Research and clinic laboratories keep small stocks of frozen samples close to where they work, but have no floor left for a tall cabinet. They need an undercounter ultra-low freezer: front-opening, standing below a bench, taking standard cryoboxes of 133 × 133 × 52 mm. Users wear thick gloves, open the door several times an hour, and wipe the chamber with detergent and 70% ethanol. It is thawed by hand. Independent monitoring probes, with plugs up to 16 mm across, must reach the chamber.

We expect to sell 2,000 a year. The maker is a sheet-metal firm that builds insulated cabinets. It has no deep-drawing press, and little money for moulds.

| Target | Limit |
|---|---|
| Bench opening, fixed | 650 wide, 850 high, 750 mm deep with handle |
| Chamber | at least 80 l and 60 boxes |
| Temperature | −80 °C in a room of 30 °C |
| Energy at 25 °C | at most 9 kWh a day |
| Outside of cabinet and door | no dew at 25 °C |
| Empty mass | at most 70 kg |
| Load on each shelf | 15 kg |
| Door opening, face level with bench ends | at least 110° |
| Pull to reopen soon after closing | at most 80 N |
| Pull on an iced door, no damage | 150 N |
| Alarm after mains failure | 24 h |
| Refrigerant | warming potential under 150 |
| Supply | 230 V, 50 Hz, detachable 10 A lead (IEC 60320) |
| Safety | IEC 61010-1 and 61010-2-011 |
| Factory cost | about €1,500 |

**Design reasoning**

## What boxes and bench leave for insulation

Three boxes abreast take 399 mm, so the chamber is 430 wide. Walls of 82.5 make the cabinet 595, which leaves 55 in the opening for air and handling. Four abreast would need 532 + 165 = 697 and cannot fit.

The compressor needs a bay at the bottom. I put it at the rear only and step the chamber over it. The upper part is 395 high and 425 deep, the lower part 230 high and 205 deep: 430 × (395 × 425 + 230 × 205) = 92 l. Two shelves hold 27 boxes each, and the lower floor holds 12.

| Choice | Taken | Rejected, and why |
|---|---|---|
| Chamber floor | stepped, 92 l | flat above the bay: 430 × 395 × 425 = 72 l |
| Cooling | one compressor with a hydrocarbon blend | two-stage plant: a second 11 kg compressor brings 60 kg to 71, and adds cost |
| Wall | 81 mm of polyurethane foam | 60 mm: a third more heat, and the 42 mm saved makes no room for a fourth box abreast; vacuum panels: cost |
| Front edge | plastic frame between liner and shell | liner carried out to the shell: about 25 W of leakage |
| Dew on the front | warm refrigerant line | electric heater: each 10 W costs 0.24 kWh a day |

The chamber's surface is about 1.4 m². At 110 K, 1.4 × 0.022 / 0.081 × 110 = 42 W comes through flat walls; corners and seals add to it.

## Reaching −80 °C with one compressor

Hot gas passes a finned coil behind a 120 mm fan, then a wire-and-tube condenser on the back. Part of the blend liquefies there. The rest condenses in the back wall, where the 3.2 mm liquid line is soldered along 5.6 m of the cold return leg. A capillary drops the pressure, and the blend boils in about 11 m of 7.94 mm copper tube round the liner. All joints are brazed, because the refrigerant burns and most joints end up in foam.

A bracket divides the bay: the fan draws room air in on the left and blows it out on the right. A baffle carries that division on to the room's wall, so exhaust is not drawn straight back in.

## The cold front edge

Stainless sheet of 0.61 mm round the 2.11 m opening would conduct 15 × 0.00061 × 2.11 / 0.0825 × 105 = 25 W. A polycarbonate frame 2.5 thick and 70 wide passes about 1.6 W. It shrinks some four times as much as the liner, so its mitres are 2.8 wide and filled with silicone.

Between drier and liquid line, the warm blend runs round this frame in a 4.8 mm tube. I estimate 22 to 25 °C at the upper gasket's seat, still to be tested. A silicone lip inside the magnetic gasket keeps chamber air away from it.

## A door that can be reopened

Warm air let in by an opening shrinks as it cools and sucks the door shut. The seal encloses 0.36 m², so even 1 kPa would pull with 360 N. A heated relief valve in the step opens at 0.1 kPa, which leaves 36 N once the inrush of air has died down. With magnets estimated at 77 N, the handle needs (77 + 36) × 286 / 563 = 57 N, without counting the inner lip, whose push of about 15 N helps.

At 90° the door's insulating block still stands 3.5 mm in the way of a shelf, so the door must turn further. Its pins sit 11.5 from the side and 12 behind the face. As it closes, a rest under the free side takes up sag.

## Where the weight goes

Foam bonds shell and liner into one body. The feet screw into steel rails of 31.75 × 9.525. If a loaded 100 kg cabinet rocks on two feet, a rear foot carries 490 N, 155 behind the foamed part: 490 × 155 / 480 = 158 MPa. At 6.35 thick it would be 355 MPa, beyond S235.

Each shelf hangs on four clips. Half of 150 N on a side flange 10 high and 1.52 thick gives 75 × 406 / 8 / 25.3 = 150 MPa, without counting the top sheet. A clip takes 37.5 N within 5 mm of the wall, under 100 MPa. The shelf drops 4 mm between its clips, so it cannot slide out with a box.

## Materials and processes at 2,000 a year

Laser and brake need no press tools. Injection moulds are kept to small parts, and the large door skin is vacuum formed; only the inner seal needs a large compression mould, and that one is shallow.

| Pieces | Material | Process, and what it asks |
|---|---|---|
| Shell, door pan, fascia | galvanised steel, 0.61 to 1.21 | laser, brake (back flat), powder coat; open corners sealed before foaming |
| Liner, shelves | stainless 304 | laser, brake; liner TIG welded |
| Rails; hinges | S235 bar; S355 plate, 4.76 | sawn and tapped; laser and reamed, top one bent |
| Door inner panel | polycarbonate | vacuum forming; drafted block and grooves |
| Front frame; gasket | polycarbonate; TPE | extruded, mitred; one section each |
| Handle | aluminium 6063 | extruded, drilled and tapped at both ends |
| Inner seal, plug, vent cap | silicone | compression moulded |
| Bushes, lock keeper; slot covers | acetal; polycarbonate | small injection moulds; even walls, draft |
| Circuit tubes | copper; condenser steel | CNC bent, radius at least 2 diameters |
| Insulation | polyurethane | foamed in place through one hole each |

Bought, among others: compressor, finned coil, fan, drier, relief valve, power supply, relay, inlet, Pt1000 probe, battery, lock, door switch, magnets, feet and fasteners.

## Building round the foam

1. Weld the liner, fit the buried tubes and leak-test them; nobody can reach them later. Add slot covers and front frame.
2. Close the shell round it with rails, nut plates and sleeves, then foam.
3. Fit valve and probe, then compressor, condenser and electrics on their plate. Braze the last two joints, evacuate and charge. Add grille and baffle.
4. Fit clips, shelves, top hinge and fascia.
5. Foam the door, add gasket and handle, lift it on to the top pin and close with the lower hinge. Add rest and feet.

## Against the brief

| Target | Verdict |
|---|---|
| Opening | met: 600 wide over port plug and screw head, 825 to 830 high, 690 deep |
| Chamber | met: 92 l, 66 boxes |
| −80 °C at 30 °C | to be tested, also with the door opened several times an hour |
| 9 kWh a day | to be tested; estimate 6 to 8 |
| No dew | to be tested |
| 70 kg | met: 60 kg |
| 15 kg a shelf | met: 150 MPa at most, and stainless 304 yields at about 210 |
| 110° opening | met if 6 mm stays free beside the hinge; about 145° with the cabinet centred |
| 80 N to reopen | to be tested; worked at 57 N after the inrush; the valve's resistance during it must still be worked out |
| 150 N on iced door | to be tested; the handle sees under 30 MPa, but its anchorage in the door needs proof |
| 24 h alarm | to be tested; the 2 Ah battery allows 83 mA on average |
| Refrigerant | met: hydrocarbons, with a warming potential of about 30 or less against 150 |
| Supply | met: 230 V, C14 inlet |
| Probe plugs of 16 mm | met: 20 mm port |
| Cleaning | to be tested, above all ethanol on the door's polycarbonate |
| Thick gloves | to be tested; 51 mm is free behind the grip's outer edge and 30 behind its inner leg, but the touch keys must prove that they sense a gloved finger |
| Thawing by hand | to be tested; shelves and vent cap come out, but there is no drain, so water must be mopped up |
| IEC 61010 | to be tested, including refrigerant charge |
| €1,500 | not costed; parts, hours and moulds must be priced before release; one compressor, plain foam and few tools serve it |

The gap behind the cabinet must stay open upward, or the condenser starves. The buyer has yet to say whether the benches leave a slot at the wall; if not, the condenser's air needs another way out.

Trade-offs I accept: the battery gives alarms but no cooling. Standing free, the door has no opening stop and swings about 236° until it meets the cabinet. In the cold it bows an estimated 1.2 to 1.7 mm, which the inner lip, pressed back 3 mm, has to follow.

design.py (build123d, millimetres) builds the pieces and their assembly, and ends with product, the parts list, where each made piece names the folder of its shop programs. Its other words: bodies: what moves as one, the first standing still; joins: how the copies of a body hold; joints: a tree, each at 0 in the pose drawn; after: joints that move first; holds_by: the pair that keeps a setting, or hand, or load; loose: taken away before the rest moves; stops: copies that meet at the end of a range; followers: pushed along until they touch; cables: drawn only; order: each copy with the way it comes from, and how far; show: about six seconds of the product at work; comes_out: pulls right out; bends: pressed aside as the other moves; in_place: wound, tied or threaded where it sits; carries: the load of its use; yearly: how many are made in a year; spec: the ratings, loads, sizes and flows of such a product; turn: leaves its place by turning. Part 1 of 3:

FILE: design.py
"""Undercounter ultra-low freezer, 93 l. The door's face is y = 0; panels and pipes share the cabinet's origin."""
import math
from functools import cache
from itertools import pairwise

from build123d import *


# Stock sheet
SKIN, PAN_T, BOX_T, TRIM_T, PLATE_T, HINGE_T = 0.61, 0.76, 0.91, 1.21, 2.28, 4.76

# Shell
HALF, FRONT, REAR, BASE, TOP, DEPTH = 297.5, 50, 595, 20, 825, 630
LIP, SEAM, TAPE = 27.5, 0.2, 0.1
INSIDE, INFILL = HALF - SKIN, HALF - LIP - SEAM
SILL_Z, LINTEL_Z = 46, 752
BAY_Z = 252  # ceiling of the compressor bay
RAIL_W, RAIL_T, RAIL_Y = 31.75, 9.525, (56, 590)  # buried rails that carry feet and hinge
FOOT_X, FOOT_Y, FOOT_D = 280, (70, 530), 21
FOOT_H, FOOT_STUD, FOOT_FLATS, FOOT_WASHER = 11, 30, 19, 4  # each foot has spanner flats and a lock nut
NUT_L, NUT_W, NUT_T, NUT_PITCH = 44, 16, 6.35, 24  # buried nut plates
ANCHOR_L, ANCHOR_T = 160, 3.42  # spreads the top hinge's load into the foam
FILL_AT, FILL_D, PATCH = (0, REAR, 500), 20, (50, 32, 0.6)  # the foam's fill hole and its patch

# Chamber
ROOM_X, ROOM_LOW, ROOM_TOP, ROOM_BACK, STEP_Y, STEP_Z = 215, 103, 728, 513, 293, 333
WALL = HALF - ROOM_X
BAY_Y = STEP_Y + WALL
BREAKER_W, BREAKER_T, BREAKER_LEG = 70, 2.5, 20
MITRE_GAP = 2  # off each end of the breaker; silicone in the mitres takes the cold shrink
LINER_Y = FRONT + SKIN + BREAKER_T
SLOT_Y, SLOT_Z, SLOT_W, SLOT_H, SLOT_PITCH, SLOTS = (97, 503), 349.5, 5.6, 8, 12.5, 29
COVER, COVER_T, COVER_Z = (14, 372, 8), 2, 526  # a closed trough keeps foam out of the slots
CLIP_W, CLIP_REACH, CLIP_DROP, CLIP_HOOK = 5, 11, 15.5, 5
CLIP_Z = (SLOT_Z, SLOT_Z + 15 * SLOT_PITCH)
SHELF_W, SHELF_D, SHELF_H, SHELF_T = 427, 421, 10, 1.52
SHELF_NOTCH, NOTCH_PLAY = 4, 0.75  # the shelf drops between its clips, and must be lifted to come out
SHELF_Y, SHELF_Z = ROOM_BACK - 2 - SHELF_D / 2, [z + SHELF_T - SHELF_NOTCH for z in CLIP_Z]
PORT_Y, PORT_Z, PORT_BORE, SLEEVE_D, PLUG_D = 483, 695, 20, 24, 42
SLEEVE_OVER = 1.5  # past liner and shell
SLEEVE_L = WALL + 2 * SLEEVE_OVER
LEAD_IN, LEAD_ANGLE, LEAD_R = 2, 20, 2  # in both mouths of a sleeve, for the valve's O-ring (ISO 3601-2)
SLEEVE_MOUTH = PORT_BORE + 2 * LEAD_IN * math.tan(math.radians(LEAD_ANGLE))
BUNG_D, BUNG_L = PORT_BORE + 2, 58  # insulates the port
VENT_X, VENT_Z, VENT_CAP_D, VENT_GAP = -38, 200, 36, 3
VALVE_L, VALVE_RING, VALVE_RING_Z = 72, (17, 2), -10  # heated relief valve and its O-ring
PROBE_X, PROBE_Z, PROBE, PROBE_BORE, PROBE_TUBE = -82.5, 717, (6, 50), 6.3, 10
GUARD_X, GUARD_W, GUARD_D = -35, 80, 13  # the probe lies along the back wall, under the roof and behind a guard
PROBE_Y, PROBE_BUNG = ROOM_BACK - 4.4, (7, 2.7, 15)
DUCT_X, DUCT_Z, DUCT_D, DUCT_BORE = -100, 808, 16, 13  # cable duct in the roof
DUCT_L, PROBE_L = REAR - FRONT + 6, SLEEVE_OVER + WALL + 3
DUCT_BUNG, LOOM_R = (DUCT_BORE + 1, 5, 15), 1.6  # one round the bundled leads at each end keeps damp air out of the cold duct
LOOM_Y, LOOM_CLIPS = REAR + 12, (350, 765)  # low-voltage leads up the back
CRYOBOX, CRYOBOX_AT = (133, 133, 52), (0, 170, SHELF_Z[0] + SHELF_H)  # standard cryobox

# Door
DOOR_LOW, DOOR_TOP, DOOR_T, PANEL_T, RETURN = 25, 773, 40, 1.2, 10
DOOR_H, DOOR_MID = DOOR_TOP - DOOR_LOW, (DOOR_TOP + DOOR_LOW) / 2
GASKET_W, GASKET_H = 2 * HALF - 31, DOOR_H - 31  # on the middle line
SEAL_W, SEAL_H, SEAL_R, BEAD, SEAL_WEB, SQUEEZE = 529, 685, 29.5, 1.5, 0.6, 3  # the lip follows the door as it bows in the cold
DART, GROOVE, MAGNET, BELLOWS = 4.4, 4, (9, 3), 0.5
MAGNET_Y, SEAL_DART = FRONT - DOOR_T - BELLOWS - MAGNET[1] / 2, 10
BEAD_Z, WEB_FOOT = FRONT + SKIN + SQUEEZE - DOOR_T - BEAD / 2, SEAL_DART - DART / 2 - 0.2
DOOR_FILL, DOOR_VENTS = (0, DOOR_T / 2, DOOR_LOW), [(x, DOOR_T / 2, DOOR_LOW) for x in (-230, 230)]  # it is foamed upside down
BLOCK_W, BLOCK_H, BLOCK_T, BLOCK_Z = 418, 574, 48, 395
BLOCK_R = 5
FLUTES, FLUTE_PITCH, FLUTE_W, FLUTE_DEEP = 5, 121, 15, 18
PIVOT_X, PIVOT_Y, PIN_D, PIN_L, BUSH_D, BUSH_L = 286, 12, 8, 32, 12, 32
OPEN, SWING = 120, 236  # open for loading; swung round until its face meets the cabinet's corner
PIN_HEAD, PIN_CHAMFER, PIN_TIGHT, PIN_PLAY = (11, 3.5), 1.5, 0.04, 0.2
HINGE_W, HINGE_L, HINGE_SCREWS = 28, 108, (87, 101)
TOP_HINGE_X, TOP_HINGE_Z, TOP_HINGE_R, TOP_SCREW_Z = 262, 783, 9, 806
COLLAR_D, COLLAR = 16, DOOR_LOW - BASE
REST_X, REST_Y, REST_NUT_Y = -144, 10, 80
GRIP_X, GRIP_Y, GRIP_W, GRIP_D, GRIP_R, GRIP_WALL = -264, -60, 27, 30, 12, 4.5
GRIP_PORTS = [(GRIP_WALL - GRIP_W, GRIP_WALL), (-GRIP_WALL, GRIP_D - GRIP_WALL)]
GRIP_NUT, GRIP_TAP, GRIP_DRILL = (-270, 16), 12, 15

# Fascia
FASCIA_LOW, FASCIA_X = 781, INSIDE - SEAM
FASCIA_Z = (FASCIA_LOW + TOP) / 2
TONGUE_L, TONGUE_H, SIDE_SCREW_Y = 42, 24, 80  # the tongues reach into the cabinet
POCKET, POCKET_T = (TONGUE_L + 4, TONGUE_H + 7, 10), 1.5  # keeps the foam off a tongue
POCKET_MOUTH = Plane.YZ.rotated((0, 3, 0))  # leans for the mould's shut-off; sealant closes it on the roof's flange
FACE_X, FACE_W, FACE_H, FACE_T = -145.5, 275, 34, 1.5
MASK_T = 0.5  # the black layer behind one unbroken tinted sheet
WINDOW_X, WINDOW = -178, (91, 21)
USB_X, USB = -262, (16, 9)  # opening for a USB A socket
LOCK_X, LOCK_D, LOCK_FLAT, CAM_L, CAM_Y = -27.5, 19, 16, 35, 15.7
KEEPER, KEEPER_WALL, KEEPER_R, KEEPER_RIM, KEEPER_RIM_T = (39, 9, 9), 1.5, 0.8, 3, 1.2
KEEPER_AT = (LOCK_X - 6, CAM_Y - 0.5, DOOR_TOP)
SWITCH_AT, SWITCH, FLAP_AXIS = (50, 33, FASCIA_LOW), (28, 24), (0, 6, 7)
EARTH_SCREW_AT, LUG_T = (-167, 30, FASCIA_LOW), 0.8
BOARD_X, BOARD, BOARD_HOLES, STANDOFF = -190, (190, 36, 1.6), (178, 24), 12
DISPLAY_X, KEY_W = -198, 8
BUZZER_X = -148  # sounds through slots in the underside
KEYS = [(x - BOARD_X, y) for x in (-164, -144, -124) for y in (8, -8)]
BATTERY_AT = (130, 25, FASCIA_LOW + TRIM_T)

# Compressor bay
TRAY_Y, TRAY_LOW, TRAY_SCREWS = 382, 7.5, (420, 575)
POT_X, POT_Y, POT, MOUNTS, MOUNT_H = 70, 475, (210, 150, 170), (180, 120), 20
SUCTION_AT, DISCHARGE_AT, SOCKET = (197, POT_Y + 15, 130), (130, POT_Y + 90, 170), 10
FAN_X, FAN_Z, FAN_S, FAN_T, FAN_PITCH, FAN_BORE = -88, 135, 120, 38, 105, 115
FIN_S, FIN_T = 130, 44  # the finned coil behind the fan
FIN_IN, FIN_OUT = [(FAN_X + PLATE_T + FIN_T / 2, DISCHARGE_AT[1], FAN_Z + z) for z in (55, -55)]
FAN_FOOT = [(FAN_X + 17, POT_Y + y) for y in (-40, 40)]
BOX_X, BOX_W, BOX_Y, BOX_H, BOX_FOOT = -195, 100, (410, 588), 60, 16
BOX_SCREWS = [(BOX_X + s * (BOX_W / 2 + 9), y) for s, y in ((-1, 440), (1, 565))]
SUPPLY_Y, SUPPLY_PITCH, RELAY_Y, RELAY_PITCH, EARTH_STUD = 450, 39, 520, 47.6, (-165, 565)
SUPPLY_SCREWS = [(BOX_X, SUPPLY_Y + s * SUPPLY_PITCH / 2) for s in (-1, 1)]
RELAY_SCREWS = [(BOX_X + s * RELAY_PITCH / 2, RELAY_Y) for s in (-1, 1)]
BAR_X, BAR_Y, BAR_WAYS, BAR_PITCH, BAR_HOLES = -156, 478, 6, 7, 56  # earth bar
BAR_SCREWS = [(BAR_X, BAR_Y + s * BAR_HOLES / 2) for s in (-1, 1)]
INLET_AT, INLET_CUT = (-215, BOX_Y[1], 52), (27.5, 32)  # IEC 60320 C14
MAINS_OUT, SIGNAL_OUT, GROMMET_D = (BOX_X + BOX_W / 2, 552, 62), (-170, BOX_Y[1], 62), 12
BAFFLE_OUT = (FAN_X + PLATE_T, *MAINS_OUT[1:])
GRILLE_SCREWS = [(x, z) for x in (-283, 283) for z in (50, 225)]

# Cooling circuit. Each tube: outside, wall, bend radius
EVAPORATOR, SUCTION, CONDENSER = (7.938, 0.7, 16), (9.525, 0.75, 20), (6.35, 0.7, 13)
COUPLING = (SUCTION[0], SUCTION[0] - 2 * SUCTION[1], 2 * SOCKET)
LIQUID, CAPILLARY, FRAME_LOOP = (3.2, 0.55, EVAPORATOR[2]), (2, 0.7, 4.5), (4.8, 0.75, 10)
INJECTOR_D, INJECTOR_BORE, INJECTOR_RIM = 6.45, 2.1, (7.5, 2)
COIL_OFF = SKIN + EVAPORATOR[0] / 2
COIL_X, COIL_Y, COIL_Z = ROOM_X + COIL_OFF, ROOM_BACK + COIL_OFF, ROOM_TOP + COIL_OFF
COIL_FLOOR, COIL_STEP, COIL_LEDGE = ROOM_LOW - COIL_OFF, STEP_Y + COIL_OFF, STEP_Z - COIL_OFF
RUNS, RUN_TOP, RUN_MID, RUN_LOW = (135, 215, 295, 375, 455), 690, 380, 140
FLOOR_RUNS, FLOOR_ENDS, STEP_RUNS, STEP_IN, STEP_OUT = range(160, -141, -60), (265, 115), (300, 245, RUN_LOW), -190, 190
FRAME_X, FRAME_Y, FRAME_LOW, FRAME_TOP = 268, LINER_Y + FRAME_LOOP[0] / 2, 53, 745  # between the seats of gasket and seal
FRAME_IN, FRAME_OUT = 275, 295
EXCHANGER_Y, EXCHANGER_SLANT, EXCHANGER_PITCH, EXCHANGER_ROWS, EXCHANGER_IN, EXCHANGER_ENDS = 510, 2.5, 44, 12, 310, (780, 340)
LIQUID_Y, LIQUID_TAIL, CAPILLARY_Z, CAPILLARY_Y = EXCHANGER_Y - (EVAPORATOR[0] + LIQUID[0]) / 2, 45, STEP_Z - 9, (320, 480, 500)
GRID_Y, GRID_X, GRID_TOP, GRID_PITCH, GRID_ROWS = 622, 215, 770, 55, 9
DRIER_AT, DRIER_L = (GRID_X, 565, 110), 85
WIRE_D, WIRE_PITCH, WIRES = 1.5, 15, 25
WIRE_L = (GRID_ROWS - 1) * GRID_PITCH + 20
GRID_MID = GRID_TOP + 10 - WIRE_L / 2
STAY_X, STAY_W, STAY_HOLE, STAY_PITCH = 204, 62, 28, 410
STAY_SCREWS = [(s * (STAY_X + STAY_HOLE), GRID_MID + k * STAY_PITCH / 2) for s in (-1, 1) for k in (-1, 1)]
RIVET_D, RIVET_HEAD, RIVET_L = 6, 1, 14  # closed M4 rivet nuts for stays and grille
RIVETS = [(x, REAR + SKIN, z) for x, z in STAY_SCREWS] + [(x, REAR, z) for x, z in GRILLE_SCREWS]
STAY_Y, GRILLE_Y = REAR + SKIN + RIVET_HEAD, REAR + RIVET_HEAD
GRILLE_STUD, FLOOR_STUD, CLINCH_D = (-120, GRILLE_Y, 50), (-120, BAY_Y, 220), 5.4
BAFFLE_SCREWS = [(FAN_X + 10, GRILLE_Y + 2 * BOX_T, z) for z in (50, 225)]

CLEAR = {3: 3.4, 4: 4.5, 5: 5.5, 6: 6.6, 8: 9}
X, Y, Z = (1, 0, 0), (0, 1, 0), (0, 0, 1)
LEFT, OUT, DOWN = (-1, 0, 0), (0, -1, 0), (0, 0, -1)
UPWARD, DOWNWARD = (Align.CENTER, Align.CENTER, Align.MIN), (Align.CENTER, Align.CENTER, Align.MAX)
CUT = Mode.SUBTRACT


def serpentine(runs, ends):
    """Corners of a tube that goes along each run from one end to the next."""
    return [(run, end) for run, pair in zip(runs, pairwise(ends)) for end in pair]


def slanted(*point):
    """From the frame loop's right upright; the slant brings the exchanger's cold end nearer to the liner."""
    return tuple((Pos(FRAME_X, FRAME_Y) * Rot(0, 0, EXCHANGER_SLANT) * Pos(point)).position)


# The exchanger stands in the middle of the back wall, (x, z) from its cold end
EXCHANGER = serpentine([k * EXCHANGER_PITCH for k in range(1 - EXCHANGER_ROWS, 1)], [EXCHANGER_IN, *EXCHANGER_ENDS * EXCHANGER_ROWS])[:-1]
RETURN_AT, CAPILLARY_AT = slanted(0, EXCHANGER_Y, 145), slanted(EXCHANGER[0][0], LIQUID_Y, 345)
COLD_END = slanted(EXCHANGER[0][0], EXCHANGER_Y, EXCHANGER_IN)
# Left wall, roof, floor, step, right wall and back of the liner, then the return leg through the exchanger
EVAPORATOR_PATH = [
    *[(-COIL_X, y, z) for y, z in serpentine(RUNS[::-1], (RUN_MID, RUN_TOP, RUN_MID, RUN_TOP, RUN_LOW, COIL_Z))],
    *[(x, y, COIL_Z) for y, x in serpentine(RUNS[1:4], (-COIL_X, 170, -170, COIL_X))],
    (COIL_X, RUNS[0], COIL_Z), (COIL_X, RUNS[0], COIL_FLOOR), (COIL_X, FLOOR_ENDS[0], COIL_FLOOR),
    *[(x, y, COIL_FLOOR) for x, y in serpentine(FLOOR_RUNS, (*FLOOR_ENDS * 3, COIL_STEP))], (STEP_IN, COIL_STEP, COIL_FLOOR),
    *[(x, COIL_STEP, z) for z, x in serpentine(STEP_RUNS, (STEP_IN, 170, -140, COIL_X))], (COIL_X, COIL_STEP, STEP_OUT),
    *[(COIL_X, y, z) for y, z in serpentine(RUNS[1:], (STEP_OUT, RUN_TOP, RUN_MID, RUN_TOP, COIL_LEDGE))], (COIL_X, COIL_Y, COIL_LEDGE),
    *[(x, COIL_Y, z) for x, z in serpentine((150, 50, -50, -150), (COIL_LEDGE, RUN_TOP, RUN_MID, RUN_TOP, EXCHANGER_IN))],
    *[slanted(x, EXCHANGER_Y, z) for x, z in EXCHANGER], RETURN_AT]
SPLICES = [EVAPORATOR_PATH.index(p) for p in ((COIL_X, RUNS[0], COIL_Z), (COIL_X, COIL_Y, COIL_LEDGE), COLD_END)]
COLD_WAY = (Vector(COLD_END) - Vector(EVAPORATOR_PATH[SPLICES[2] - 1])).normalized()
COUPLINGS = [(COIL_X, 255, COIL_Z), (COIL_X, 486, COIL_LEDGE), tuple(Vector(COLD_END) - 45 * COLD_WAY)]
LEFT_COIL = [*EVAPORATOR_PATH[:SPLICES[0]], COUPLINGS[0]]
RIGHT_COIL, BACK_COIL = [[a, *EVAPORATOR_PATH[i:j], b] for (a, b), (i, j) in zip(pairwise(COUPLINGS), pairwise(SPLICES))]
RETURN_LEG = [COUPLINGS[2], *EVAPORATOR_PATH[SPLICES[2]:]]
# Warm blend from the drier goes round the door frame, and keeps the seals' seats free of dew and ice
FRAME_PATH = [
    (*DRIER_AT[:2], DRIER_AT[2] + DRIER_L - SOCKET), (*DRIER_AT[:2], FRAME_IN), *[(x, 500, FRAME_IN) for x in (GRID_X, FRAME_X)],
    *[(x, FRAME_Y, z) for x, z in serpentine((FRAME_X, -FRAME_X, FRAME_X), (FRAME_IN, FRAME_LOW, FRAME_TOP, FRAME_OUT))],
    slanted(0, LIQUID_Y - LIQUID_TAIL + SOCKET, FRAME_OUT)]
# The liquid line is soldered along 5.6 m of the return leg; a side-by-side exchanger
LIQUID_PATH = [CAPILLARY_AT, *[slanted(x, LIQUID_Y, z) for x, z in EXCHANGER[1:]], *[slanted(0, LIQUID_Y - y, FRAME_OUT) for y in (0, LIQUID_TAIL)]]
# The capillary lies in the cold, close under the liner's step
CAPILLARY_PATH = [
    *[(*CAPILLARY_AT[:2], z) for z in (CAPILLARY_AT[2] + SOCKET, CAPILLARY_Z)], (CAPILLARY_AT[0], CAPILLARY_Y[2], CAPILLARY_Z),
    *[(x, y, CAPILLARY_Z) for x, y in serpentine([14 * k - COIL_X for k in range(5, -1, -1)], (CAPILLARY_Y[2], *CAPILLARY_Y[:2] * 2, CAPILLARY_Y[0], RUNS[-1]))],
    (-COIL_X, RUNS[-1], RUN_MID + SOCKET + 4)]
# A loop in each pipe takes up the compressor's shake
SUCTION_PATH = [(SUCTION_AT[0] - SOCKET, *SUCTION_AT[1:]),
                *[(RETURN_AT[0], y, z) for y, z in serpentine((SUCTION_AT[1], 405, RETURN_AT[1]), (SUCTION_AT[2], 225, 55, RETURN_AT[2] + SOCKET))]]
DISCHARGE_PATH = [
    (DISCHARGE_AT[0], DISCHARGE_AT[1] - SOCKET, DISCHARGE_AT[2]),
    *[(x, REAR - 15, z) for x, z in serpentine((DISCHARGE_AT[0], -20, FIN_IN[0]), (DISCHARGE_AT[2], BAY_Z - 15, FIN_OUT[2] + 20, FIN_IN[2]))],
    (FIN_IN[0], FIN_IN[1] - SOCKET, FIN_IN[2])]
CONDENSER_PATH = [
    (FIN_OUT[0], FIN_OUT[1] - SOCKET, FIN_OUT[2]),
    *[(x, GRID_Y, z) for x, z in (FIN_OUT[::2], (FIN_OUT[0], 275), (-255, 275))],
    *[(x, GRID_Y, z) for z, x in serpentine([GRID_TOP - k * GRID_PITCH for k in range(GRID_ROWS)], [-255] + [GRID_X, -GRID_X] * GRID_ROWS)],
    (GRID_X, GRID_Y, 80), (*DRIER_AT[:2], 80), (*DRIER_AT[:2], DRIER_AT[2] + SOCKET)]


# ---- Features, added to the part that is being built

def at(point, way=Z):
    """A place whose z axis points the given way."""
    return Plane(point, x_dir=Y if way in (X, LEFT) else X, z_dir=way).location


def block(xs, ys, zs, mode=Mode.ADD):
    with Locations(tuple(sum(span) / 2 for span in (xs, ys, zs))):
        Box(*[abs(b - a) for a, b in (xs, ys, zs)], mode=mode)


def holes(d, way, points, reach=8):
    with Locations(*[at(p, way) for p in points]):
        Cylinder(d / 2, 2 * reach, mode=CUT)


def fold(way, span, t, *corners, r=None):
    """Sheet bent at the corners with an inside radius of r, or else t; it lies left of their line."""
    r = r or t
    line = [Vector(p) for p in corners]
    normals = [(b - a).normalized().rotate(Axis.Z, 90) for a, b in pairwise(line)]
    turns = list(pairwise([normals[0], *normals, normals[-1]]))
    other = [p + (a + b) * t / (1 + a.dot(b)) for p, (a, b) in zip(line, turns)]
    plane = {X: Plane.YZ, Y: Plane.XZ, Z: Plane.XY}[way]
    with BuildSketch(Plane(Vector(way) * span[0], plane.x_dir, plane.z_dir)) as section:
        Polygon(*line, *other[::-1], align=None)
        for p, q, (a, b) in list(zip(line, other, turns))[1:-1]:
            for corner, radius in zip((p, q) if a.cross(b).Z > 0 else (q, p), (r + t, r)):
                fillet(section.vertices().sort_by_distance(corner)[0], radius)
    extrude(section.sketch, amount=span[1] - span[0], dir=way)


def turned(*profile):
    with BuildPart() as part:
        with BuildSketch(Plane.XZ):
            Polygon(*profile, align=None)
        revolve(axis=Axis.Z)
    return part.part


def sleeve(d, bore, length):
    return turned((bore / 2, 0), (d / 2, 0), (d / 2, length), (bore / 2, length))


def trough(width, length, deep, wall):
    """A moulded cover that is open only toward z = 0."""
    with BuildPart() as part:
        for inset, mode in ((0, Mode.ADD), (wall, CUT)):
            with BuildSketch():
                Rectangle(width - 2 * inset, length - 2 * inset)
            extrude(amount=deep - inset, taper=1, mode=mode)
            fillet(part.edges(Select.LAST).filter_by(lambda e: e.center().Z > 1), wall + 1.2 - inset)
    return part.part


def pipe(corners, d, wall, radius, square=False):
    with BuildPart() as part:
        with BuildLine() as path:
            FilletPolyline(*corners, radius=radius)
        with BuildSketch(Plane(corners[0], z_dir=Vector(corners[1]) - Vector(corners[0]))):
            if square:
                Rectangle(d, d)
            else:
                Circle(d / 2)
            if wall:
                Circle(d / 2 - wall, mode=CUT)
        sweep(path=path.line)
    return part.part


def mitred(section, length):
    """One side of a frame, along z; its length is measured at x = 0 and +x is outward."""
    with BuildPart() as bar:
        extrude(section, amount=length, both=True)
        for s in (-1, 1):
            split(bisect_by=Plane((0, 0, s * length / 2), z_dir=(1, 0, -s)))
    return bar.part


def uprights(width, y, z):
    return [Location((s * width / 2, y, z), (0, 90 - 90 * s, 0)) for s in (-1, 1)]


def rails(height, y, z):
    return [Location((0, y, z + s * height / 2), (0, -90 * s, 0)) for s in (-1, 1)]


def chamber_outline(grow=0):
    """The liner from the side, (y, z), with its step over the compressor bay."""
    return [(LINER_Y, ROOM_TOP + grow), (ROOM_BACK + grow, ROOM_TOP + grow), (ROOM_BACK + grow, STEP_Z - grow),
            (STEP_Y + grow, STEP_Z - grow), (STEP_Y + grow, ROOM_LOW - grow), (LINER_Y, ROOM_LOW - grow)]


# ---- Places of the pieces that are foamed in

ROOM_H, ROOM_MID = ROOM_TOP - ROOM_LOW, (ROOM_TOP + ROOM_LOW) / 2
BREAKER_UPRIGHTS, BREAKER_RAILS = uprights(2 * ROOM_X, FRONT + SKIN, ROOM_MID), rails(ROOM_H, FRONT + SKIN, ROOM_MID)
MITRES = [at((s * ROOM_X, FRONT + SKIN, z), Y) * Rot(0, 0, 90 * k) for k, (s, z) in enumerate(((1, ROOM_LOW), (-1, ROOM_LOW), (-1, ROOM_TOP), (1, ROOM_TOP)))]
COVERS = [at((s * (ROOM_X + SKIN), y, COVER_Z), (s, 0, 0)) for s in (-1, 1) for y in SLOT_Y]
POCKETS = [at((s * INSIDE, FRONT + SKIN, FASCIA_Z), (-s, 0, 0)) for s in (-1, 1)]
PIPE_GROMMETS = [at((*p[:2], BAY_Z + SKIN)) for p in (RETURN_AT, DRIER_AT)]
SLEEVES = [at((ROOM_X - SLEEVE_OVER, PORT_Y, PORT_Z), X), at((VENT_X, STEP_Y - SLEEVE_OVER, VENT_Z), Y)]
DUCT_AT, PROBE_AT = at((DUCT_X, FRONT - 3, DUCT_Z), Y), at((PROBE_X, ROOM_BACK - SLEEVE_OVER, PROBE_Z), Y)
CABINET_NUTS = [Location((REST_X, REST_NUT_Y, BASE + SKIN), (0, 0, 90)), at((TOP_HINGE_X, FRONT + SKIN + ANCHOR_T, TOP_SCREW_Z), Y)]
DOOR_NUTS = [at((*GRIP_NUT, DOOR_LOW + PAN_T)), at((*GRIP_NUT, DOOR_TOP - PAN_T), DOWN)]
BUSHES = [at((PIVOT_X, PIVOT_Y, DOOR_LOW)), at((PIVOT_X, PIVOT_Y, DOOR_TOP), DOWN)]
DOOR_INSIDE = at((0, DOOR_T, DOOR_MID), Y)
NUT_HOLES = (-NUT_PITCH / 2, NUT_PITCH / 2)
TOP_SCREWS = [(TOP_HINGE_X + x, FRONT, TOP_SCREW_Z) for x in NUT_HOLES]


# ---- Cabinet

@cache
def side_panel():
    bend = 2 * SKIN
    with BuildPart() as side:
        fold(Y, (FRONT + bend, REAR - bend), SKIN, (HALF - LIP, BASE), (HALF, BASE), (HALF, TOP), (HALF - LIP, TOP))
        fold(Z, (BASE + bend, FASCIA_LOW), SKIN, (HALF - LIP, FRONT), (HALF, FRONT), (HALF, BAY_Y))
        fold(Z, (BASE + bend, TOP - bend), SKIN, (HALF, BAY_Y), (HALF, REAR), (HALF - LIP, REAR))
        holes(CLEAR[8], Z, [(FOOT_X, y, BASE) for y in FOOT_Y])
        holes(CLEAR[5], Z, [(FOOT_X, y, BASE) for y in HINGE_SCREWS + TRAY_SCREWS])
        holes(CLEAR[4], X, [(HALF, SIDE_SCREW_Y, FASCIA_Z)])
        holes(RIVET_D, Y, RIVETS)
    return side.part


def make_left_side():
    return mirror(side_panel(), Plane.YZ)


def make_right_side():
    with BuildPart() as side:
        add(side_panel())
        holes(SLEEVE_D + SEAM, X, [(HALF, PORT_Y, PORT_Z)])
    return side.part


def make_roof():
    z = TOP - SKIN
    with BuildPart() as roof:
        fold(X, (-INFILL, INFILL), SKIN, (REAR, TOP - 40), (REAR, z), (FRONT, z), (FRONT, LINTEL_Z))
        for lap in ((2 * SKIN - HALF, -INFILL), (INFILL, HALF - 2 * SKIN)):  # under the sides' top flanges
            fold(X, lap, SKIN, (REAR - 2 * SKIN, z), (FRONT, z), (FRONT, FASCIA_LOW + SEAM))
        with Locations(*POCKETS):  # the fascia's tongues pass here
            Box(4, TONGUE_H + 2, 10, mode=CUT)
        holes(DUCT_D + SEAM, Y, [(DUCT_X, y, DUCT_Z) for y in (FRONT, REAR)])
        holes(CLEAR[5], Y, TOP_SCREWS)
    return roof.part


def make_floor():
    over_rail = BASE + SKIN + RAIL_T + SEAM
    with BuildPart() as floor:
        fold(X, (-INFILL, INFILL), SKIN, (FRONT, SILL_Z), (FRONT, BASE), (BAY_Y, BASE), (BAY_Y, BAY_Z), (REAR, BAY_Z), (REAR, BAY_Z + LIP))
        for wing in ((-INSIDE, -INFILL), (INFILL, INSIDE)):
            fold(X, wing, SKIN, (BAY_Y, over_rail), (BAY_Y, BAY_Z), (REAR - 2 * SKIN, BAY_Z))
        for s in (-1, 1):  # the base rails pass into the bay
            block((s * (FOOT_X - RAIL_W / 2 - 0.5), s * HALF), (BAY_Y - 3, BAY_Y + 1), (0, over_rail), CUT)
        holes(SLEEVE_D + SEAM, Y, [(VENT_X, BAY_Y, VENT_Z)])
        holes(GROMMET_D, Z, [(*p[:2], BAY_Z) for p in (RETURN_AT, DRIER_AT)])
        holes(CLEAR[5], Z, [(REST_X, REST_NUT_Y + y, BASE) for y in NUT_HOLES])
        holes(RIVET_D, Y, [FLOOR_STUD])
    return floor.part


def make_back():
    with BuildPart() as back:
        block((3.5 - HALF, HALF - 3.5), (REAR, REAR + SKIN), (BAY_Z + 2, TOP - 3))
        fillet(back.edges().filter_by(Axis.Y), 2)
        holes(DUCT_D + SEAM, Y, [(DUCT_X, REAR, DUCT_Z)])
        holes(PROBE_TUBE + SEAM, Y, [(PROBE_X, REAR, PROBE_Z)])
        holes(FILL_D, Y, [FILL_AT])
        holes(RIVET_D, Y, RIVETS)
    return back.part


def make_base_rail():
    with BuildPart() as rail:
        block((-RAIL_W / 2, RAIL_W / 2), RAIL_Y, (0, RAIL_T))
        holes(8, Z, [(0, y, 0) for y in FOOT_Y], RAIL_T)
        holes(5, Z, [(0, y, 0) for y in HINGE_SCREWS + TRAY_SCREWS], RAIL_T)
    return rail.part


def make_nut_plate():
    with BuildPart() as plate:
        Box(NUT_L, NUT_W, NUT_T, align=UPWARD)
        holes(5, Z, [(x, 0, 0) for x in NUT_HOLES])
    return plate.part


def make_hinge_anchor():
    y, z = FRONT + SKIN, TOP - 2 * SKIN
    with BuildPart() as anchor:
        fold(X, (TOP_HINGE_X - NUT_L / 2, TOP_HINGE_X + NUT_L / 2), ANCHOR_T, (y + ANCHOR_L, z), (y, z), (y, ROOM_TOP + BREAKER_W + 1))
        holes(CLEAR[5], Y, TOP_SCREWS)
    return anchor.part


def make_liner_wrap():
    with BuildPart() as wrap:
        fold(X, (-ROOM_X, ROOM_X), SKIN, *chamber_outline())
        holes(SLEEVE_D + SEAM, Y, [(VENT_X, STEP_Y, VENT_Z)])
        holes(PROBE_TUBE + SEAM, Y, [(PROBE_X, ROOM_BACK, PROBE_Z)])
    return wrap.part


def make_liner_left():
    with BuildPart() as wall:
        with BuildSketch(Plane.YZ):
            Polygon(*chamber_outline(SKIN)[::-1], align=None)
            with Locations(*[(y, SLOT_Z + SLOT_H / 2 + k * SLOT_PITCH) for y in SLOT_Y for k in range(SLOTS)]):
                Rectangle(SLOT_W, SLOT_H, mode=CUT)
        extrude(amount=SKIN)
    return wall.part


def make_liner_right():
    with BuildPart() as wall:
        add(make_liner_left())
        holes(SLEEVE_D + SEAM, X, [(0, PORT_Y, PORT_Z)])
    return wall.part


def breaker_section():
    t = BREAKER_T
    with BuildSketch() as section:
        Polygon((0, 0), (BREAKER_W, 0), (BREAKER_W, t), (SKIN + t, t), (SKIN + t, BREAKER_LEG), (SKIN, BREAKER_LEG), (SKIN, t), (0, t), align=None)
    return section.sketch


def make_breaker_upright():
    return mitred(breaker_section(), ROOM_H - 2 * MITRE_GAP)


def make_breaker_rail():
    return mitred(breaker_section(), 2 * (ROOM_X - MITRE_GAP))


def make_mitre_seal():
    gap = MITRE_GAP
    with BuildPart() as seal:
        for a, b, high in ((0, BREAKER_W, BREAKER_T), (SKIN, SKIN + BREAKER_T, BREAKER_LEG)):
            with BuildSketch():
                Polygon((a, a), (a, a - gap), (b, b - gap), (b, b), (b - gap, b), (a - gap, a), align=None)
            extrude(amount=high)
    return seal.part


def make_slot_cover():
    return trough(*COVER, COVER_T)


def make_tongue_pocket():
    with BuildPart() as pocket:
        add(trough(2 * POCKET[0], *POCKET[1:], POCKET_T))
        split(bisect_by=POCKET_MOUTH)
    return pocket.part


def make_port_sleeve():
    r, bore, mouth, end = SLEEVE_D / 2, PORT_BORE / 2, SLEEVE_MOUTH / 2, SLEEVE_L
    with BuildPart() as port:
        add(turned((bore, LEAD_IN), (mouth, 0), (r, 0), (r, end), (mouth, end), (bore, end - LEAD_IN)))
        fillet(port.edges().filter_by(GeomType.CIRCLE).group_by(SortBy.RADIUS)[0], LEAD_R)
    return port.part


def make_cable_duct():
    return sleeve(DUCT_D, DUCT_BORE, DUCT_L)


def make_duct_bung():
    return sleeve(*DUCT_BUNG)


def make_probe_tube():
    return sleeve(PROBE_TUBE, PROBE_BORE, PROBE_L)


def make_probe_guard():
    y, z = ROOM_BACK - GUARD_D + TRIM_T, PROBE_Z - 8
    with BuildPart() as guard:
        fold(X, (GUARD_X - GUARD_W / 2, GUARD_X + GUARD_W / 2), TRIM_T, (ROOM_BACK, z - 14), (ROOM_BACK, z), (y, z), (y, PROBE_Z + 8))
        holes(5, Y, [(GUARD_X + 10 * k, y, PROBE_Z + 2) for k in range(-3, 4)])
    return guard.part


def make_probe_bung():
    return sleeve(*PROBE_BUNG)


def nut_pockets(places):
    """Room for buried nut plates, and for the fixture's waxed screws, which centre them and keep the foam from threads and screw tips."""
    with Locations(*places):
        Box(NUT_L, NUT_W, NUT_T, align=UPWARD, mode=CUT)
        with GridLocations(NUT_PITCH, 0, 2, 1):
            Cylinder(CLEAR[5] / 2, 12, align=UPWARD, mode=CUT)


def cabinet_room(grow=0):
    """The room between shell and liner; grown by the skin, it is the carcass in the foaming fixture."""
    g = SKIN - grow
    with BuildPart() as room:
        block((g - HALF, HALF - g), (FRONT + g, REAR - SKIN + 2 * grow), (BASE + g, TOP - 2 * g))
        block((-HALF, HALF), (BAY_Y - g, REAR + SKIN), (0, BAY_Z + g), CUT)
        with BuildSketch(Plane.YZ):
            Polygon(*chamber_outline(g), align=None)
        extrude(amount=ROOM_X + g, both=True, mode=CUT)
        block((-ROOM_X, ROOM_X), (0, LINER_Y), (ROOM_LOW, ROOM_TOP), CUT)
    return room.part


def make_cabinet_foam():
    with BuildPart() as foam:
        add(cabinet_room())
        block((-INFILL, INFILL), (REAR - SKIN, REAR), (BAY_Z + LIP, TOP - 40))
        add([make_left_side(), side_panel(), make_roof(), make_floor(), make_hinge_anchor()], mode=CUT)
        for places, length in ((BREAKER_UPRIGHTS, ROOM_H), (BREAKER_RAILS, 2 * ROOM_X)):
            add(placed(mitred(breaker_section(), length), places), mode=CUT)
        for s in (-1, 1):
            block((s * (FOOT_X - RAIL_W / 2), s * HALF), (FRONT, REAR), (BASE, BASE + SKIN + RAIL_T), CUT)
        for places, size in ((COVERS, COVER), (POCKETS, (2 * POCKET[0], *POCKET[1:]))):
            with Locations(*places):
                Box(*size, align=UPWARD, mode=CUT)
        for places, d, length in ((SLEEVES, SLEEVE_D, SLEEVE_L), ([DUCT_AT], DUCT_D, DUCT_L), ([PROBE_AT], PROBE_TUBE, PROBE_L), (PIPE_GROMMETS, GROMMET_D + 4, 2)):
            with Locations(*places):
                Cylinder(d / 2, length, align=UPWARD, mode=CUT)
        nut_pockets(CABINET_NUTS)
        holes(RIVET_D, Y, [*RIVETS, FLOOR_STUD], RIVET_L)
        block((TOP_HINGE_X - NUT_L / 2, HALF), (FRONT, FRONT + SKIN + 2 * ANCHOR_T), (ROOM_TOP + BREAKER_W, TOP), CUT)
        holes(CLEAR[8], Z, [(x, FOOT_Y[0], FOOT_H) for x in (-FOOT_X, FOOT_X)], FOOT_STUD + 2)
        # the foam closes round the taped tubes; their room is drawn wider and square
        add(pipe(EVAPORATOR_PATH, 15, 0, EVAPORATOR[2], square=True), mode=CUT)
        add(pipe([*FRAME_PATH[:-1], slanted(0, EXCHANGER_Y, FRAME_OUT)], 7, 0, FRAME_LOOP[2], square=True), mode=CUT)
        block((CAPILLARY_AT[0] - 4, -141), (CAPILLARY_Y[0] - 5, CAPILLARY_Y[2] + 4), (CAPILLARY_Z - 4, CAPILLARY_Z + 4), CUT)
        block((CAPILLARY_AT[0] - 4, CAPILLARY_AT[0] + 4), (CAPILLARY_Y[2], CAPILLARY_AT[1] + 4), (CAPILLARY_Z - 4, CAPILLARY_Z + 4), CUT)
        block((-COIL_X - 9, -COIL_X + 9), (RUNS[-1] - 9, RUNS[-1] + 9), (CAPILLARY_Z, RUN_MID + 1), CUT)
    return foam.part


def make_shelf():
    x, y, bend = SHELF_W / 2, SHELF_D / 2, 2 * SHELF_T
    with BuildPart() as shelf:
        fold(Y, (bend - y, y - bend), SHELF_T, (x, 0), (x, SHELF_H), (-x, SHELF_H), (-x, 0))
        for s, clip in zip((-1, 1), SLOT_Y):
            block((-x, x), (s * y, clip - SHELF_Y - s * (CLIP_W / 2 + NOTCH_PLAY)), (0, SHELF_NOTCH), CUT)
        fold(X, (bend - x, x - bend), SHELF_T, (y, 0), (y, SHELF_H), (-y, SHELF_H), (-y, 0))
    return shelf.part


def make_shelf_clip():
    """Hooks over a slot's lower edge; its toe bears on the wall one slot lower."""
    behind = SKIN + 2 * SHELF_T
    with BuildPart() as clip:
        fold(Y, (-CLIP_W / 2, CLIP_W / 2), SHELF_T, (behind, -CLIP_HOOK), (behind, SHELF_T), (-CLIP_REACH, SHELF_T), (-CLIP_REACH, -CLIP_DROP), (0, -CLIP_DROP))
    return clip.part


def make_port_plug():
    r, seat = PORT_BORE / 2, SLEEVE_D / 2 + 0.5
    return turned((0, 0), (r - 2.6, 0), (r - 2.2, -20), (r - 0.6, -20), (r + 0.25, -17), (r + 0.25, -12), (r + 0.6, -10), (r + 0.3, -8), (r + 0.4, SLEEVE_OVER),
                  (seat, SLEEVE_OVER), (seat + 0.5, 0), (PLUG_D / 2, 0), (PLUG_D / 2 - 0.3, 2.4), (PLUG_D / 2 - 3, 3.5), (0, 3.5))


def make_port_bung():
    with BuildPart() as bung:
        Cylinder(BUNG_D / 2, BUNG_L, align=UPWARD)
    return bung.part


def make_vent_cap():
    """Three crossed ribs grip in the sleeve and hold the head off the wall, so that air passes; it pulls out for de-icing."""
    r, rim, gap = PORT_BORE / 2, VENT_CAP_D / 2, VENT_GAP
    with BuildPart() as cap:
        with BuildSketch(Plane.XY.offset(gap)):
            for angle in (0, 60, 120):
                Rectangle(VENT_CAP_D, 3, rotation=angle)
        extrude(amount=-12 - gap)
        add(turned((0, -12), (r - 0.8, -12), (r + 0.4, -9), (r + 0.4, 0), (r + 4, 0), (r + 4, gap), (0, gap)), mode=Mode.INTERSECT)
        add(turned((0, gap), (rim, gap), (rim, gap + 2), (rim - 1.5, gap + 3), (0, gap + 3)))
    return cap.part


# ---- Door

def make_door_pan():
    t, bend, deep = PAN_T, 2 * PAN_T, DOOR_T - PANEL_T - TAPE
    with BuildPart() as pan:
        fold(Z, (DOOR_LOW + bend, DOOR_TOP - bend), t, (RETURN - HALF, deep), (-HALF, deep), (-HALF, 0), (HALF, 0), (HALF, deep), (HALF - RETURN, deep))
        fold(X, (bend - HALF, HALF - bend), t, (DOOR_T, DOOR_TOP), (0, DOOR_TOP), (0, DOOR_LOW), (DOOR_T, DOOR_LOW))
        for z, inward in ((DOOR_LOW, t), (DOOR_TOP, -t)):
            block((SEAM - HALF, HALF - SEAM), (bend + 0.5, DOOR_T), (z, z + inward))  # closes the corners
            holes(BUSH_D + SEAM, Z, [(PIVOT_X, PIVOT_Y, z)])
            holes(CLEAR[5], Z, [(GRIP_NUT[0] + x, GRIP_NUT[1], z) for x in NUT_HOLES])
        holes(FILL_D, Z, [DOOR_FILL])
        holes(2, Z, DOOR_VENTS)
        with Locations(KEEPER_AT):
            Box(KEEPER[0] + SEAM, KEEPER[1] + SEAM, 4, mode=CUT)
    return pan.part


# Width, height and corner radius on the middle line of the grooves for gasket and seal
GROOVES = [(GASKET_W, GASKET_H, 0), (SEAL_W - 2 * SEAL_DART, SEAL_H - 2 * SEAL_DART, SEAL_R - SEAL_DART)]


def ridge(w, h, radius, wall=0):
    """A drafted groove as a solid ring, with or without the panel's wall."""
    with BuildPart() as ring:
        for s, mode in ((1, Mode.ADD), (-1, CUT)):
            grow = s * (DART / 2 + wall)
            corner = radius + grow if radius else s * (1.5 + 1.5 * wall)
            with BuildSketch() as outline:
                Rectangle(w + 2 * grow, h + 2 * grow)
                if corner > 0:
                    fillet(outline.vertices(), corner)
            extrude(amount=-GROOVE - wall, taper=3 * s, mode=mode)
        fillet(ring.edges().group_by(Axis.Z)[0], wall + 0.9)
    return ring.part


@cache
def door_block(wall=0):
    """The fluted block on a patch of the panel, as a solid: its outside, or the room inside its wall."""
    foot, middle = -PANEL_T if wall else 0, DOOR_MID - BLOCK_Z
    with BuildPart() as slab:
        with BuildSketch(Plane((0, middle, foot))):
            Rectangle(BLOCK_W - 2 * wall, BLOCK_H - 2 * wall)
        extrude(amount=BLOCK_T - wall - foot, taper=2)
        with BuildSketch(Plane.YZ) as flutes:
            with Locations((middle, BLOCK_T - wall - FLUTE_DEEP / 2)), GridLocations(FLUTE_PITCH, 0, FLUTES, 1):
                Trapezoid(FLUTE_W + 2 * wall, FLUTE_DEEP, 87, rotation=180)
            fillet(flutes.vertices().group_by(Axis.Y)[0], 3 + wall)
        extrude(amount=BLOCK_W, both=True, mode=CUT)
        ends = slab.faces().sort_by(Axis.X)
        rims = {edge for face in (ends[0], ends[-1], *slab.faces().group_by(Axis.Z)[-1]) for edge in face.edges()}
        fillet([edge for edge in slab.edges() if edge in rims and edge.center().Z > 1], BLOCK_R - wall)
        with Locations((0, middle, foot)):
            Box(BLOCK_W + 20, BLOCK_H + 20, PANEL_T, align=DOWNWARD)
        fillet(slab.faces().filter_by(Axis.Z).sort_by(Axis.Z)[1].inner_wires()[0].edges(), 3 + wall)
    return slab.part


@cache
def make_door_panel():
    with BuildPart() as panel:
        Box(2 * HALF - 2.5, DOOR_H - 2.5, PANEL_T, align=DOWNWARD)
        add(door_block())
        add(door_block(PANEL_T), mode=CUT)
        for groove in GROOVES:
            add(ridge(*groove, PANEL_T))
            add(ridge(*groove), mode=CUT)
    return panel.part


def make_door_foam():
    with BuildPart() as foam:
        block((PAN_T - HALF, HALF - PAN_T), (PAN_T, DOOR_T - PANEL_T - TAPE - PAN_T), (DOOR_LOW + PAN_T, DOOR_TOP - PAN_T))
        chamfer(foam.edges(), PAN_T)
        block((RETURN - HALF, HALF - RETURN), (PIVOT_Y, DOOR_T - PANEL_T), (DOOR_LOW + PAN_T, DOOR_TOP - PAN_T))
        add(DOOR_INSIDE * door_block(PANEL_T))
        add([DOOR_INSIDE * ridge(*groove, PANEL_T) for groove in GROOVES], mode=CUT)
        with Locations(*BUSHES):
            Cone(BUSH_D / 2, BUSH_D / 2 - 0.3, BUSH_L, align=UPWARD, mode=CUT)
        add(Pos(KEEPER_AT) * keeper_cup(), mode=CUT)
        nut_pockets(DOOR_NUTS)
    return foam.part


def dart():
    """The barbed foot of gasket and seal; it is slit, so that its two legs spring against the groove."""
    half, slit = DART / 2, 0.9
    with BuildSketch() as foot:
        Polygon((0, -1), (slit, -1), (slit, -GROOVE), (half - 0.3, -GROOVE), (half + 0.4, -2.5), (half + 0.1, -2), (half + 0.2, 0), (half + 0.2, 1), (0, 1), align=None)
        mirror(about=Plane.YZ)
    return foot.sketch


def gasket_section():
    """A bellows, thin enough for the magnet in its pocket to draw it on to the cabinet."""
    high, (w, t), b, half, crown = FRONT - DOOR_T, MAGNET, BELLOWS, 10.5, 8
    with BuildSketch() as section:
        Polygon((0, 0), (half, 0), (half, high - 3), (crown, high), (0, high), align=None)
        Polygon((0, 1), (half - b, 1), (half - b, high - 3.2), (crown - b / 2, high - b), (0, high - b), align=None, mode=CUT)
        mirror(about=Plane.YZ)
        add(dart())
        with Locations((0, MAGNET_Y)):
            Rectangle(w + 2 * b, t + 2 * b)
            Rectangle(w, t, mode=CUT)
    return section.sketch


def make_gasket_upright():
    return mitred(gasket_section(), GASKET_H)


def make_gasket_rail():
    return mitred(gasket_section(), GASKET_W)


def make_magnet_strip(side):
    return mitred(Pos(0, MAGNET_Y) * Rectangle(*MAGNET), side)


def make_inner_seal():
    """A thin beaded lip of 50 Shore A on a dart, drawn unbent; about 15 N bend the whole lip back where the dry bead clings to the breaker."""
    with BuildPart() as seal:
        with BuildSketch(mode=Mode.PRIVATE) as path:
            RectangleRounded(SEAL_W, SEAL_H, SEAL_R)
        with BuildSketch(Plane.XZ), Locations((SEAL_W / 2, BEAD_Z)):
            Circle(BEAD / 2)
            Polygon((0, 0), (-SEAL_WEB, SEAL_WEB / 2), (-WEB_FOOT - 1.3 * SEAL_WEB, 1 - BEAD_Z), (-WEB_FOOT, 1 - BEAD_Z), align=None)
            add(Pos(-SEAL_DART, -BEAD_Z) * dart())
        sweep(path=path.wire())
    return seal.part


def make_hinge_bush():
    r, bore = BUSH_D / 2, PIN_D / 2
    return turned((bore + 0.15, -COLLAR), (COLLAR_D / 2, -COLLAR), (COLLAR_D / 2, 0), (r, 0), (r - 0.3, BUSH_L), (0, BUSH_L), (0, BUSH_L - 2), (bore - 0.14, BUSH_L - 2))


def keeper_cup(wall=0, top=0):
    """The keeper's round-cornered cup as a solid: its outside, or the room inside its wall."""
    w, d, deep = KEEPER
    with BuildPart() as cup:
        with BuildSketch(Plane.XY.offset(top)):
            Rectangle(w - 2 * wall, d - 2 * wall)
        extrude(amount=wall - deep - top, taper=1)
        fillet(cup.edges() - cup.edges().group_by(Axis.Z)[-1], KEEPER_R + KEEPER_WALL - wall)
    return cup.part


def make_lock_keeper():
    w, d, _ = KEEPER
    with BuildPart() as keeper:
        with BuildSketch():
            RectangleRounded(w + 2 * KEEPER_RIM, d + 2 * KEEPER_RIM, 2)
        extrude(amount=KEEPER_RIM_T, taper=3)
        add(keeper_cup())
        add(keeper_cup(KEEPER_WALL, KEEPER_RIM_T), mode=CUT)
    return keeper.part


def make_wear_strip():
    with BuildPart() as strip:
        with BuildSketch():
            RectangleRounded(60, 32, 3)
        extrude(amount=SKIN)
    return strip.part


def handle_section():
    (tip_x, _), (_, tip_y) = GRIP_PORTS
    w = GRIP_WALL
    with BuildSketch() as section:
        Polygon((tip_x, 0), (0, 0), (0, tip_y), (-w, tip_y), (-w, w), (tip_x, w), align=None)
        for corner, radius in (((-w, w, 0), GRIP_R - w), ((0, 0, 0), GRIP_R)):
            fillet(section.vertices().sort_by_distance(corner)[0], radius)
        with Locations(*GRIP_PORTS):
            Circle(w)
    return section.sketch


def make_handle():
    with BuildPart() as handle:
        extrude(handle_section(), amount=DOOR_H)
        ends = [(x, y, z) for x, y in GRIP_PORTS for z in (0, DOOR_H)]
        holes(4, Z, ends, GRIP_TAP)
        holes(3.3, Z, ends, GRIP_DRILL)
    return handle.part


def make_handle_bracket():
    x, y = GRIP_NUT[0] - GRIP_X, GRIP_NUT[1] - GRIP_Y
    with BuildPart() as bracket:
        with BuildSketch() as outline:
            Polygon((-GRIP_W, 0), (0, 0), (0, GRIP_D - 5), (x + 25, -GRIP_Y), (x + 25, y + 18), (x - 25, y + 18), (x - 25, -GRIP_Y), align=None)
            fillet(outline.vertices().sort_by_distance((0, 0, 0))[1:], GRIP_WALL)
            fillet(outline.vertices().sort_by_distance((0, 0, 0))[0], GRIP_R)
        extrude(amount=PLATE_T)
        holes(CLEAR[4], Z, GRIP_PORTS)
        holes(CLEAR[5], Z, [(x + k, y) for k in NUT_HOLES])
    return bracket.part


# ---- Hinges and door rest

PIN_PROFILE = [(0, -PIN_HEAD[1]), (PIN_HEAD[0] / 2 - PIN_CHAMFER, -PIN_HEAD[1]), (PIN_HEAD[0] / 2, PIN_CHAMFER - PIN_HEAD[1]), (PIN_HEAD[0] / 2, 0),
               ((PIN_D + PIN_TIGHT) / 2, 0), ((PIN_D + PIN_TIGHT) / 2, HINGE_T - 0.5), ((PIN_D - PIN_PLAY) / 2, HINGE_T),
               ((PIN_D - PIN_PLAY) / 2, PIN_L - 8), (PIN_D / 2 - 1.5, PIN_L), (0, PIN_L)]


def make_hinge_pin():
    return turned(*PIN_PROFILE)

def make_bottom_hinge():
    with BuildPart() as hinge:
        block((HALF - HINGE_W, HALF), (0, HINGE_L), (0, HINGE_T))
        fillet(hinge.edges().filter_by(Axis.Z), 3)
        holes(PIN_D, Z, [(PIVOT_X, PIVOT_Y)])
        holes(CLEAR[8], Z, [(FOOT_X, FOOT_Y[0])])
        holes(CLEAR[5], Z, [(FOOT_X, y) for y in HINGE_SCREWS])
    return hinge.part


def top_hinge_angle():
    with BuildPart() as angle:
        fold(X, (TOP_HINGE_X - NUT_L / 2, PIVOT_X + 7), HINGE_T, (3, TOP_HINGE_Z), (FRONT, TOP_HINGE_Z), (FRONT, TOP - 6), r=TOP_HINGE_R)
    return angle.part


def make_top_hinge():
    with BuildPart() as hinge:
        add(top_hinge_angle())
        holes(PIN_D, Z, [(PIVOT_X, PIVOT_Y, TOP_HINGE_Z)])
        holes(CLEAR[5], Y, TOP_SCREWS)
    return hinge.part


def make_door_rest():
    with BuildPart() as rest:
        block((-HINGE_W / 2, HINGE_W / 2), (0, HINGE_L), (0, HINGE_T))
        fillet(rest.edges().filter_by(Axis.Z), 3)
        holes(4, Z, [(0, REST_Y)])
        holes(CLEAR[5], Z, [(0, REST_NUT_Y + y) for y in NUT_HOLES])
    return rest.part


# ---- Fascia

def lock_hole():
    """The cam lock's cut-out, 19.2 with two flats."""
    with BuildSketch() as hole:
        Circle((LOCK_D + SEAM) / 2)
        Rectangle(2 * LOCK_D, LOCK_FLAT + SEAM, mode=Mode.INTERSECT)
    return hole.sketch


def make_fascia():
    t, bend, end = TRIM_T, 2 * TRIM_T, FRONT + TONGUE_L
    with BuildPart() as fascia:
        fold(X, (bend - FASCIA_X, FASCIA_X - bend), t, (FRONT, TOP), (0, TOP), (0, FASCIA_LOW), (FRONT, FASCIA_LOW))
        fold(Z, (FASCIA_LOW + bend, TOP - bend), t, (-FASCIA_X, FRONT), (-FASCIA_X, 0), (FASCIA_X, 0), (FASCIA_X, FRONT))
        for zs in ((FASCIA_LOW, FASCIA_LOW + t), (TOP - t, TOP)):  # closed corners
            block((-FASCIA_X, FASCIA_X), (bend + 0.6, FRONT), zs)
        for xs in ((-FASCIA_X, t - FASCIA_X), (FASCIA_X - t, FASCIA_X)):
            block(xs, (bend + 0.6, FRONT), (FASCIA_LOW + t + 0.3, TOP - t - 0.3))
            block(xs, (FRONT, end), (FASCIA_Z - TONGUE_H / 2, FASCIA_Z + TONGUE_H / 2))
        holes(CLINCH_D, X, [(x, SIDE_SCREW_Y, FASCIA_Z) for x in (-FASCIA_X, FASCIA_X)])
        with BuildSketch(Plane(at((0, 0, FASCIA_Z), OUT))):
            with Locations((LOCK_X, 0)):
                add(lock_hole())
            with Locations((USB_X, 0)):
                RectangleRounded(*USB, 1)
            with Locations((-171, 0)):  # display and touch keys
                RectangleRounded(112, 29, 2)
            with Locations((BOARD_X, 0)), GridLocations(*BOARD_HOLES, 2, 2):
                Circle(2.1)
        extrude(amount=-t, mode=CUT)
        with BuildSketch(Plane.XY.offset(FASCIA_LOW)):
            with Locations((LOCK_X - 10.5, CAM_Y)):
                RectangleRounded(42, 3.6, 1)
            with Locations(SWITCH_AT[:2]):
                Rectangle(SWITCH[0] + SEAM, SWITCH[1] + SEAM)
            with Locations(EARTH_SCREW_AT[:2]):
                Circle(CLEAR[4] / 2)
            with Locations((BUZZER_X, FRONT / 2)), GridLocations(5.5, 0, 5, 1):
                SlotOverall(26, 3, rotation=90)
            SlotCenterPoint((PIVOT_X, FRONT), (PIVOT_X, PIVOT_Y), PIN_D + 1)
        extrude(amount=t, mode=CUT)
    return fascia.part


def overlay(t):
    with BuildPart() as sheet:
        with BuildSketch():
            RectangleRounded(FACE_W, FACE_H, 1.5)
            with Locations((USB_X - FACE_X, 0)):
                RectangleRounded(*USB, 1, mode=CUT)
            with Locations((LOCK_X - FACE_X, 0)):
                add(lock_hole(), mode=CUT)
        extrude(amount=t)
    return sheet.part


def make_face_panel():
    with BuildPart() as panel:
        add(overlay(MASK_T))
        with BuildSketch(), Locations((WINDOW_X - FACE_X, 0)):
            RectangleRounded(*WINDOW, 1)
        extrude(amount=MASK_T, mode=CUT)
    return panel.part


def make_window():
    return overlay(FACE_T - MASK_T)


def make_board():
    with BuildPart() as board:
        with BuildSketch():
            Rectangle(*BOARD[:2])
            with GridLocations(*BOARD_HOLES, 2, 2):
                Circle(1.6, mode=CUT)
        extrude(amount=BOARD[2])
    return board.part


# ---- Cooling circuit and compressor bay

def make_left_evaporator():
    return pipe(LEFT_COIL, *EVAPORATOR)


def make_right_evaporator():
    return pipe(RIGHT_COIL, *EVAPORATOR)


def make_back_evaporator():
    return pipe(BACK_COIL, *EVAPORATOR)


def make_return_leg():
    return pipe(RETURN_LEG, *EVAPORATOR)


def make_coupling():
    return sleeve(*COUPLING)


def make_frame_loop():
    return pipe(FRAME_PATH, *FRAME_LOOP)


def make_liquid_line():
    return pipe(LIQUID_PATH, *LIQUID)


def make_capillary():
    return pipe(CAPILLARY_PATH, *CAPILLARY)


def make_suction_pipe():
    return pipe(SUCTION_PATH, *SUCTION)


def make_discharge_pipe():
    return pipe(DISCHARGE_PATH, *CONDENSER)


def make_condenser_tube():
    return pipe(CONDENSER_PATH, *CONDENSER)
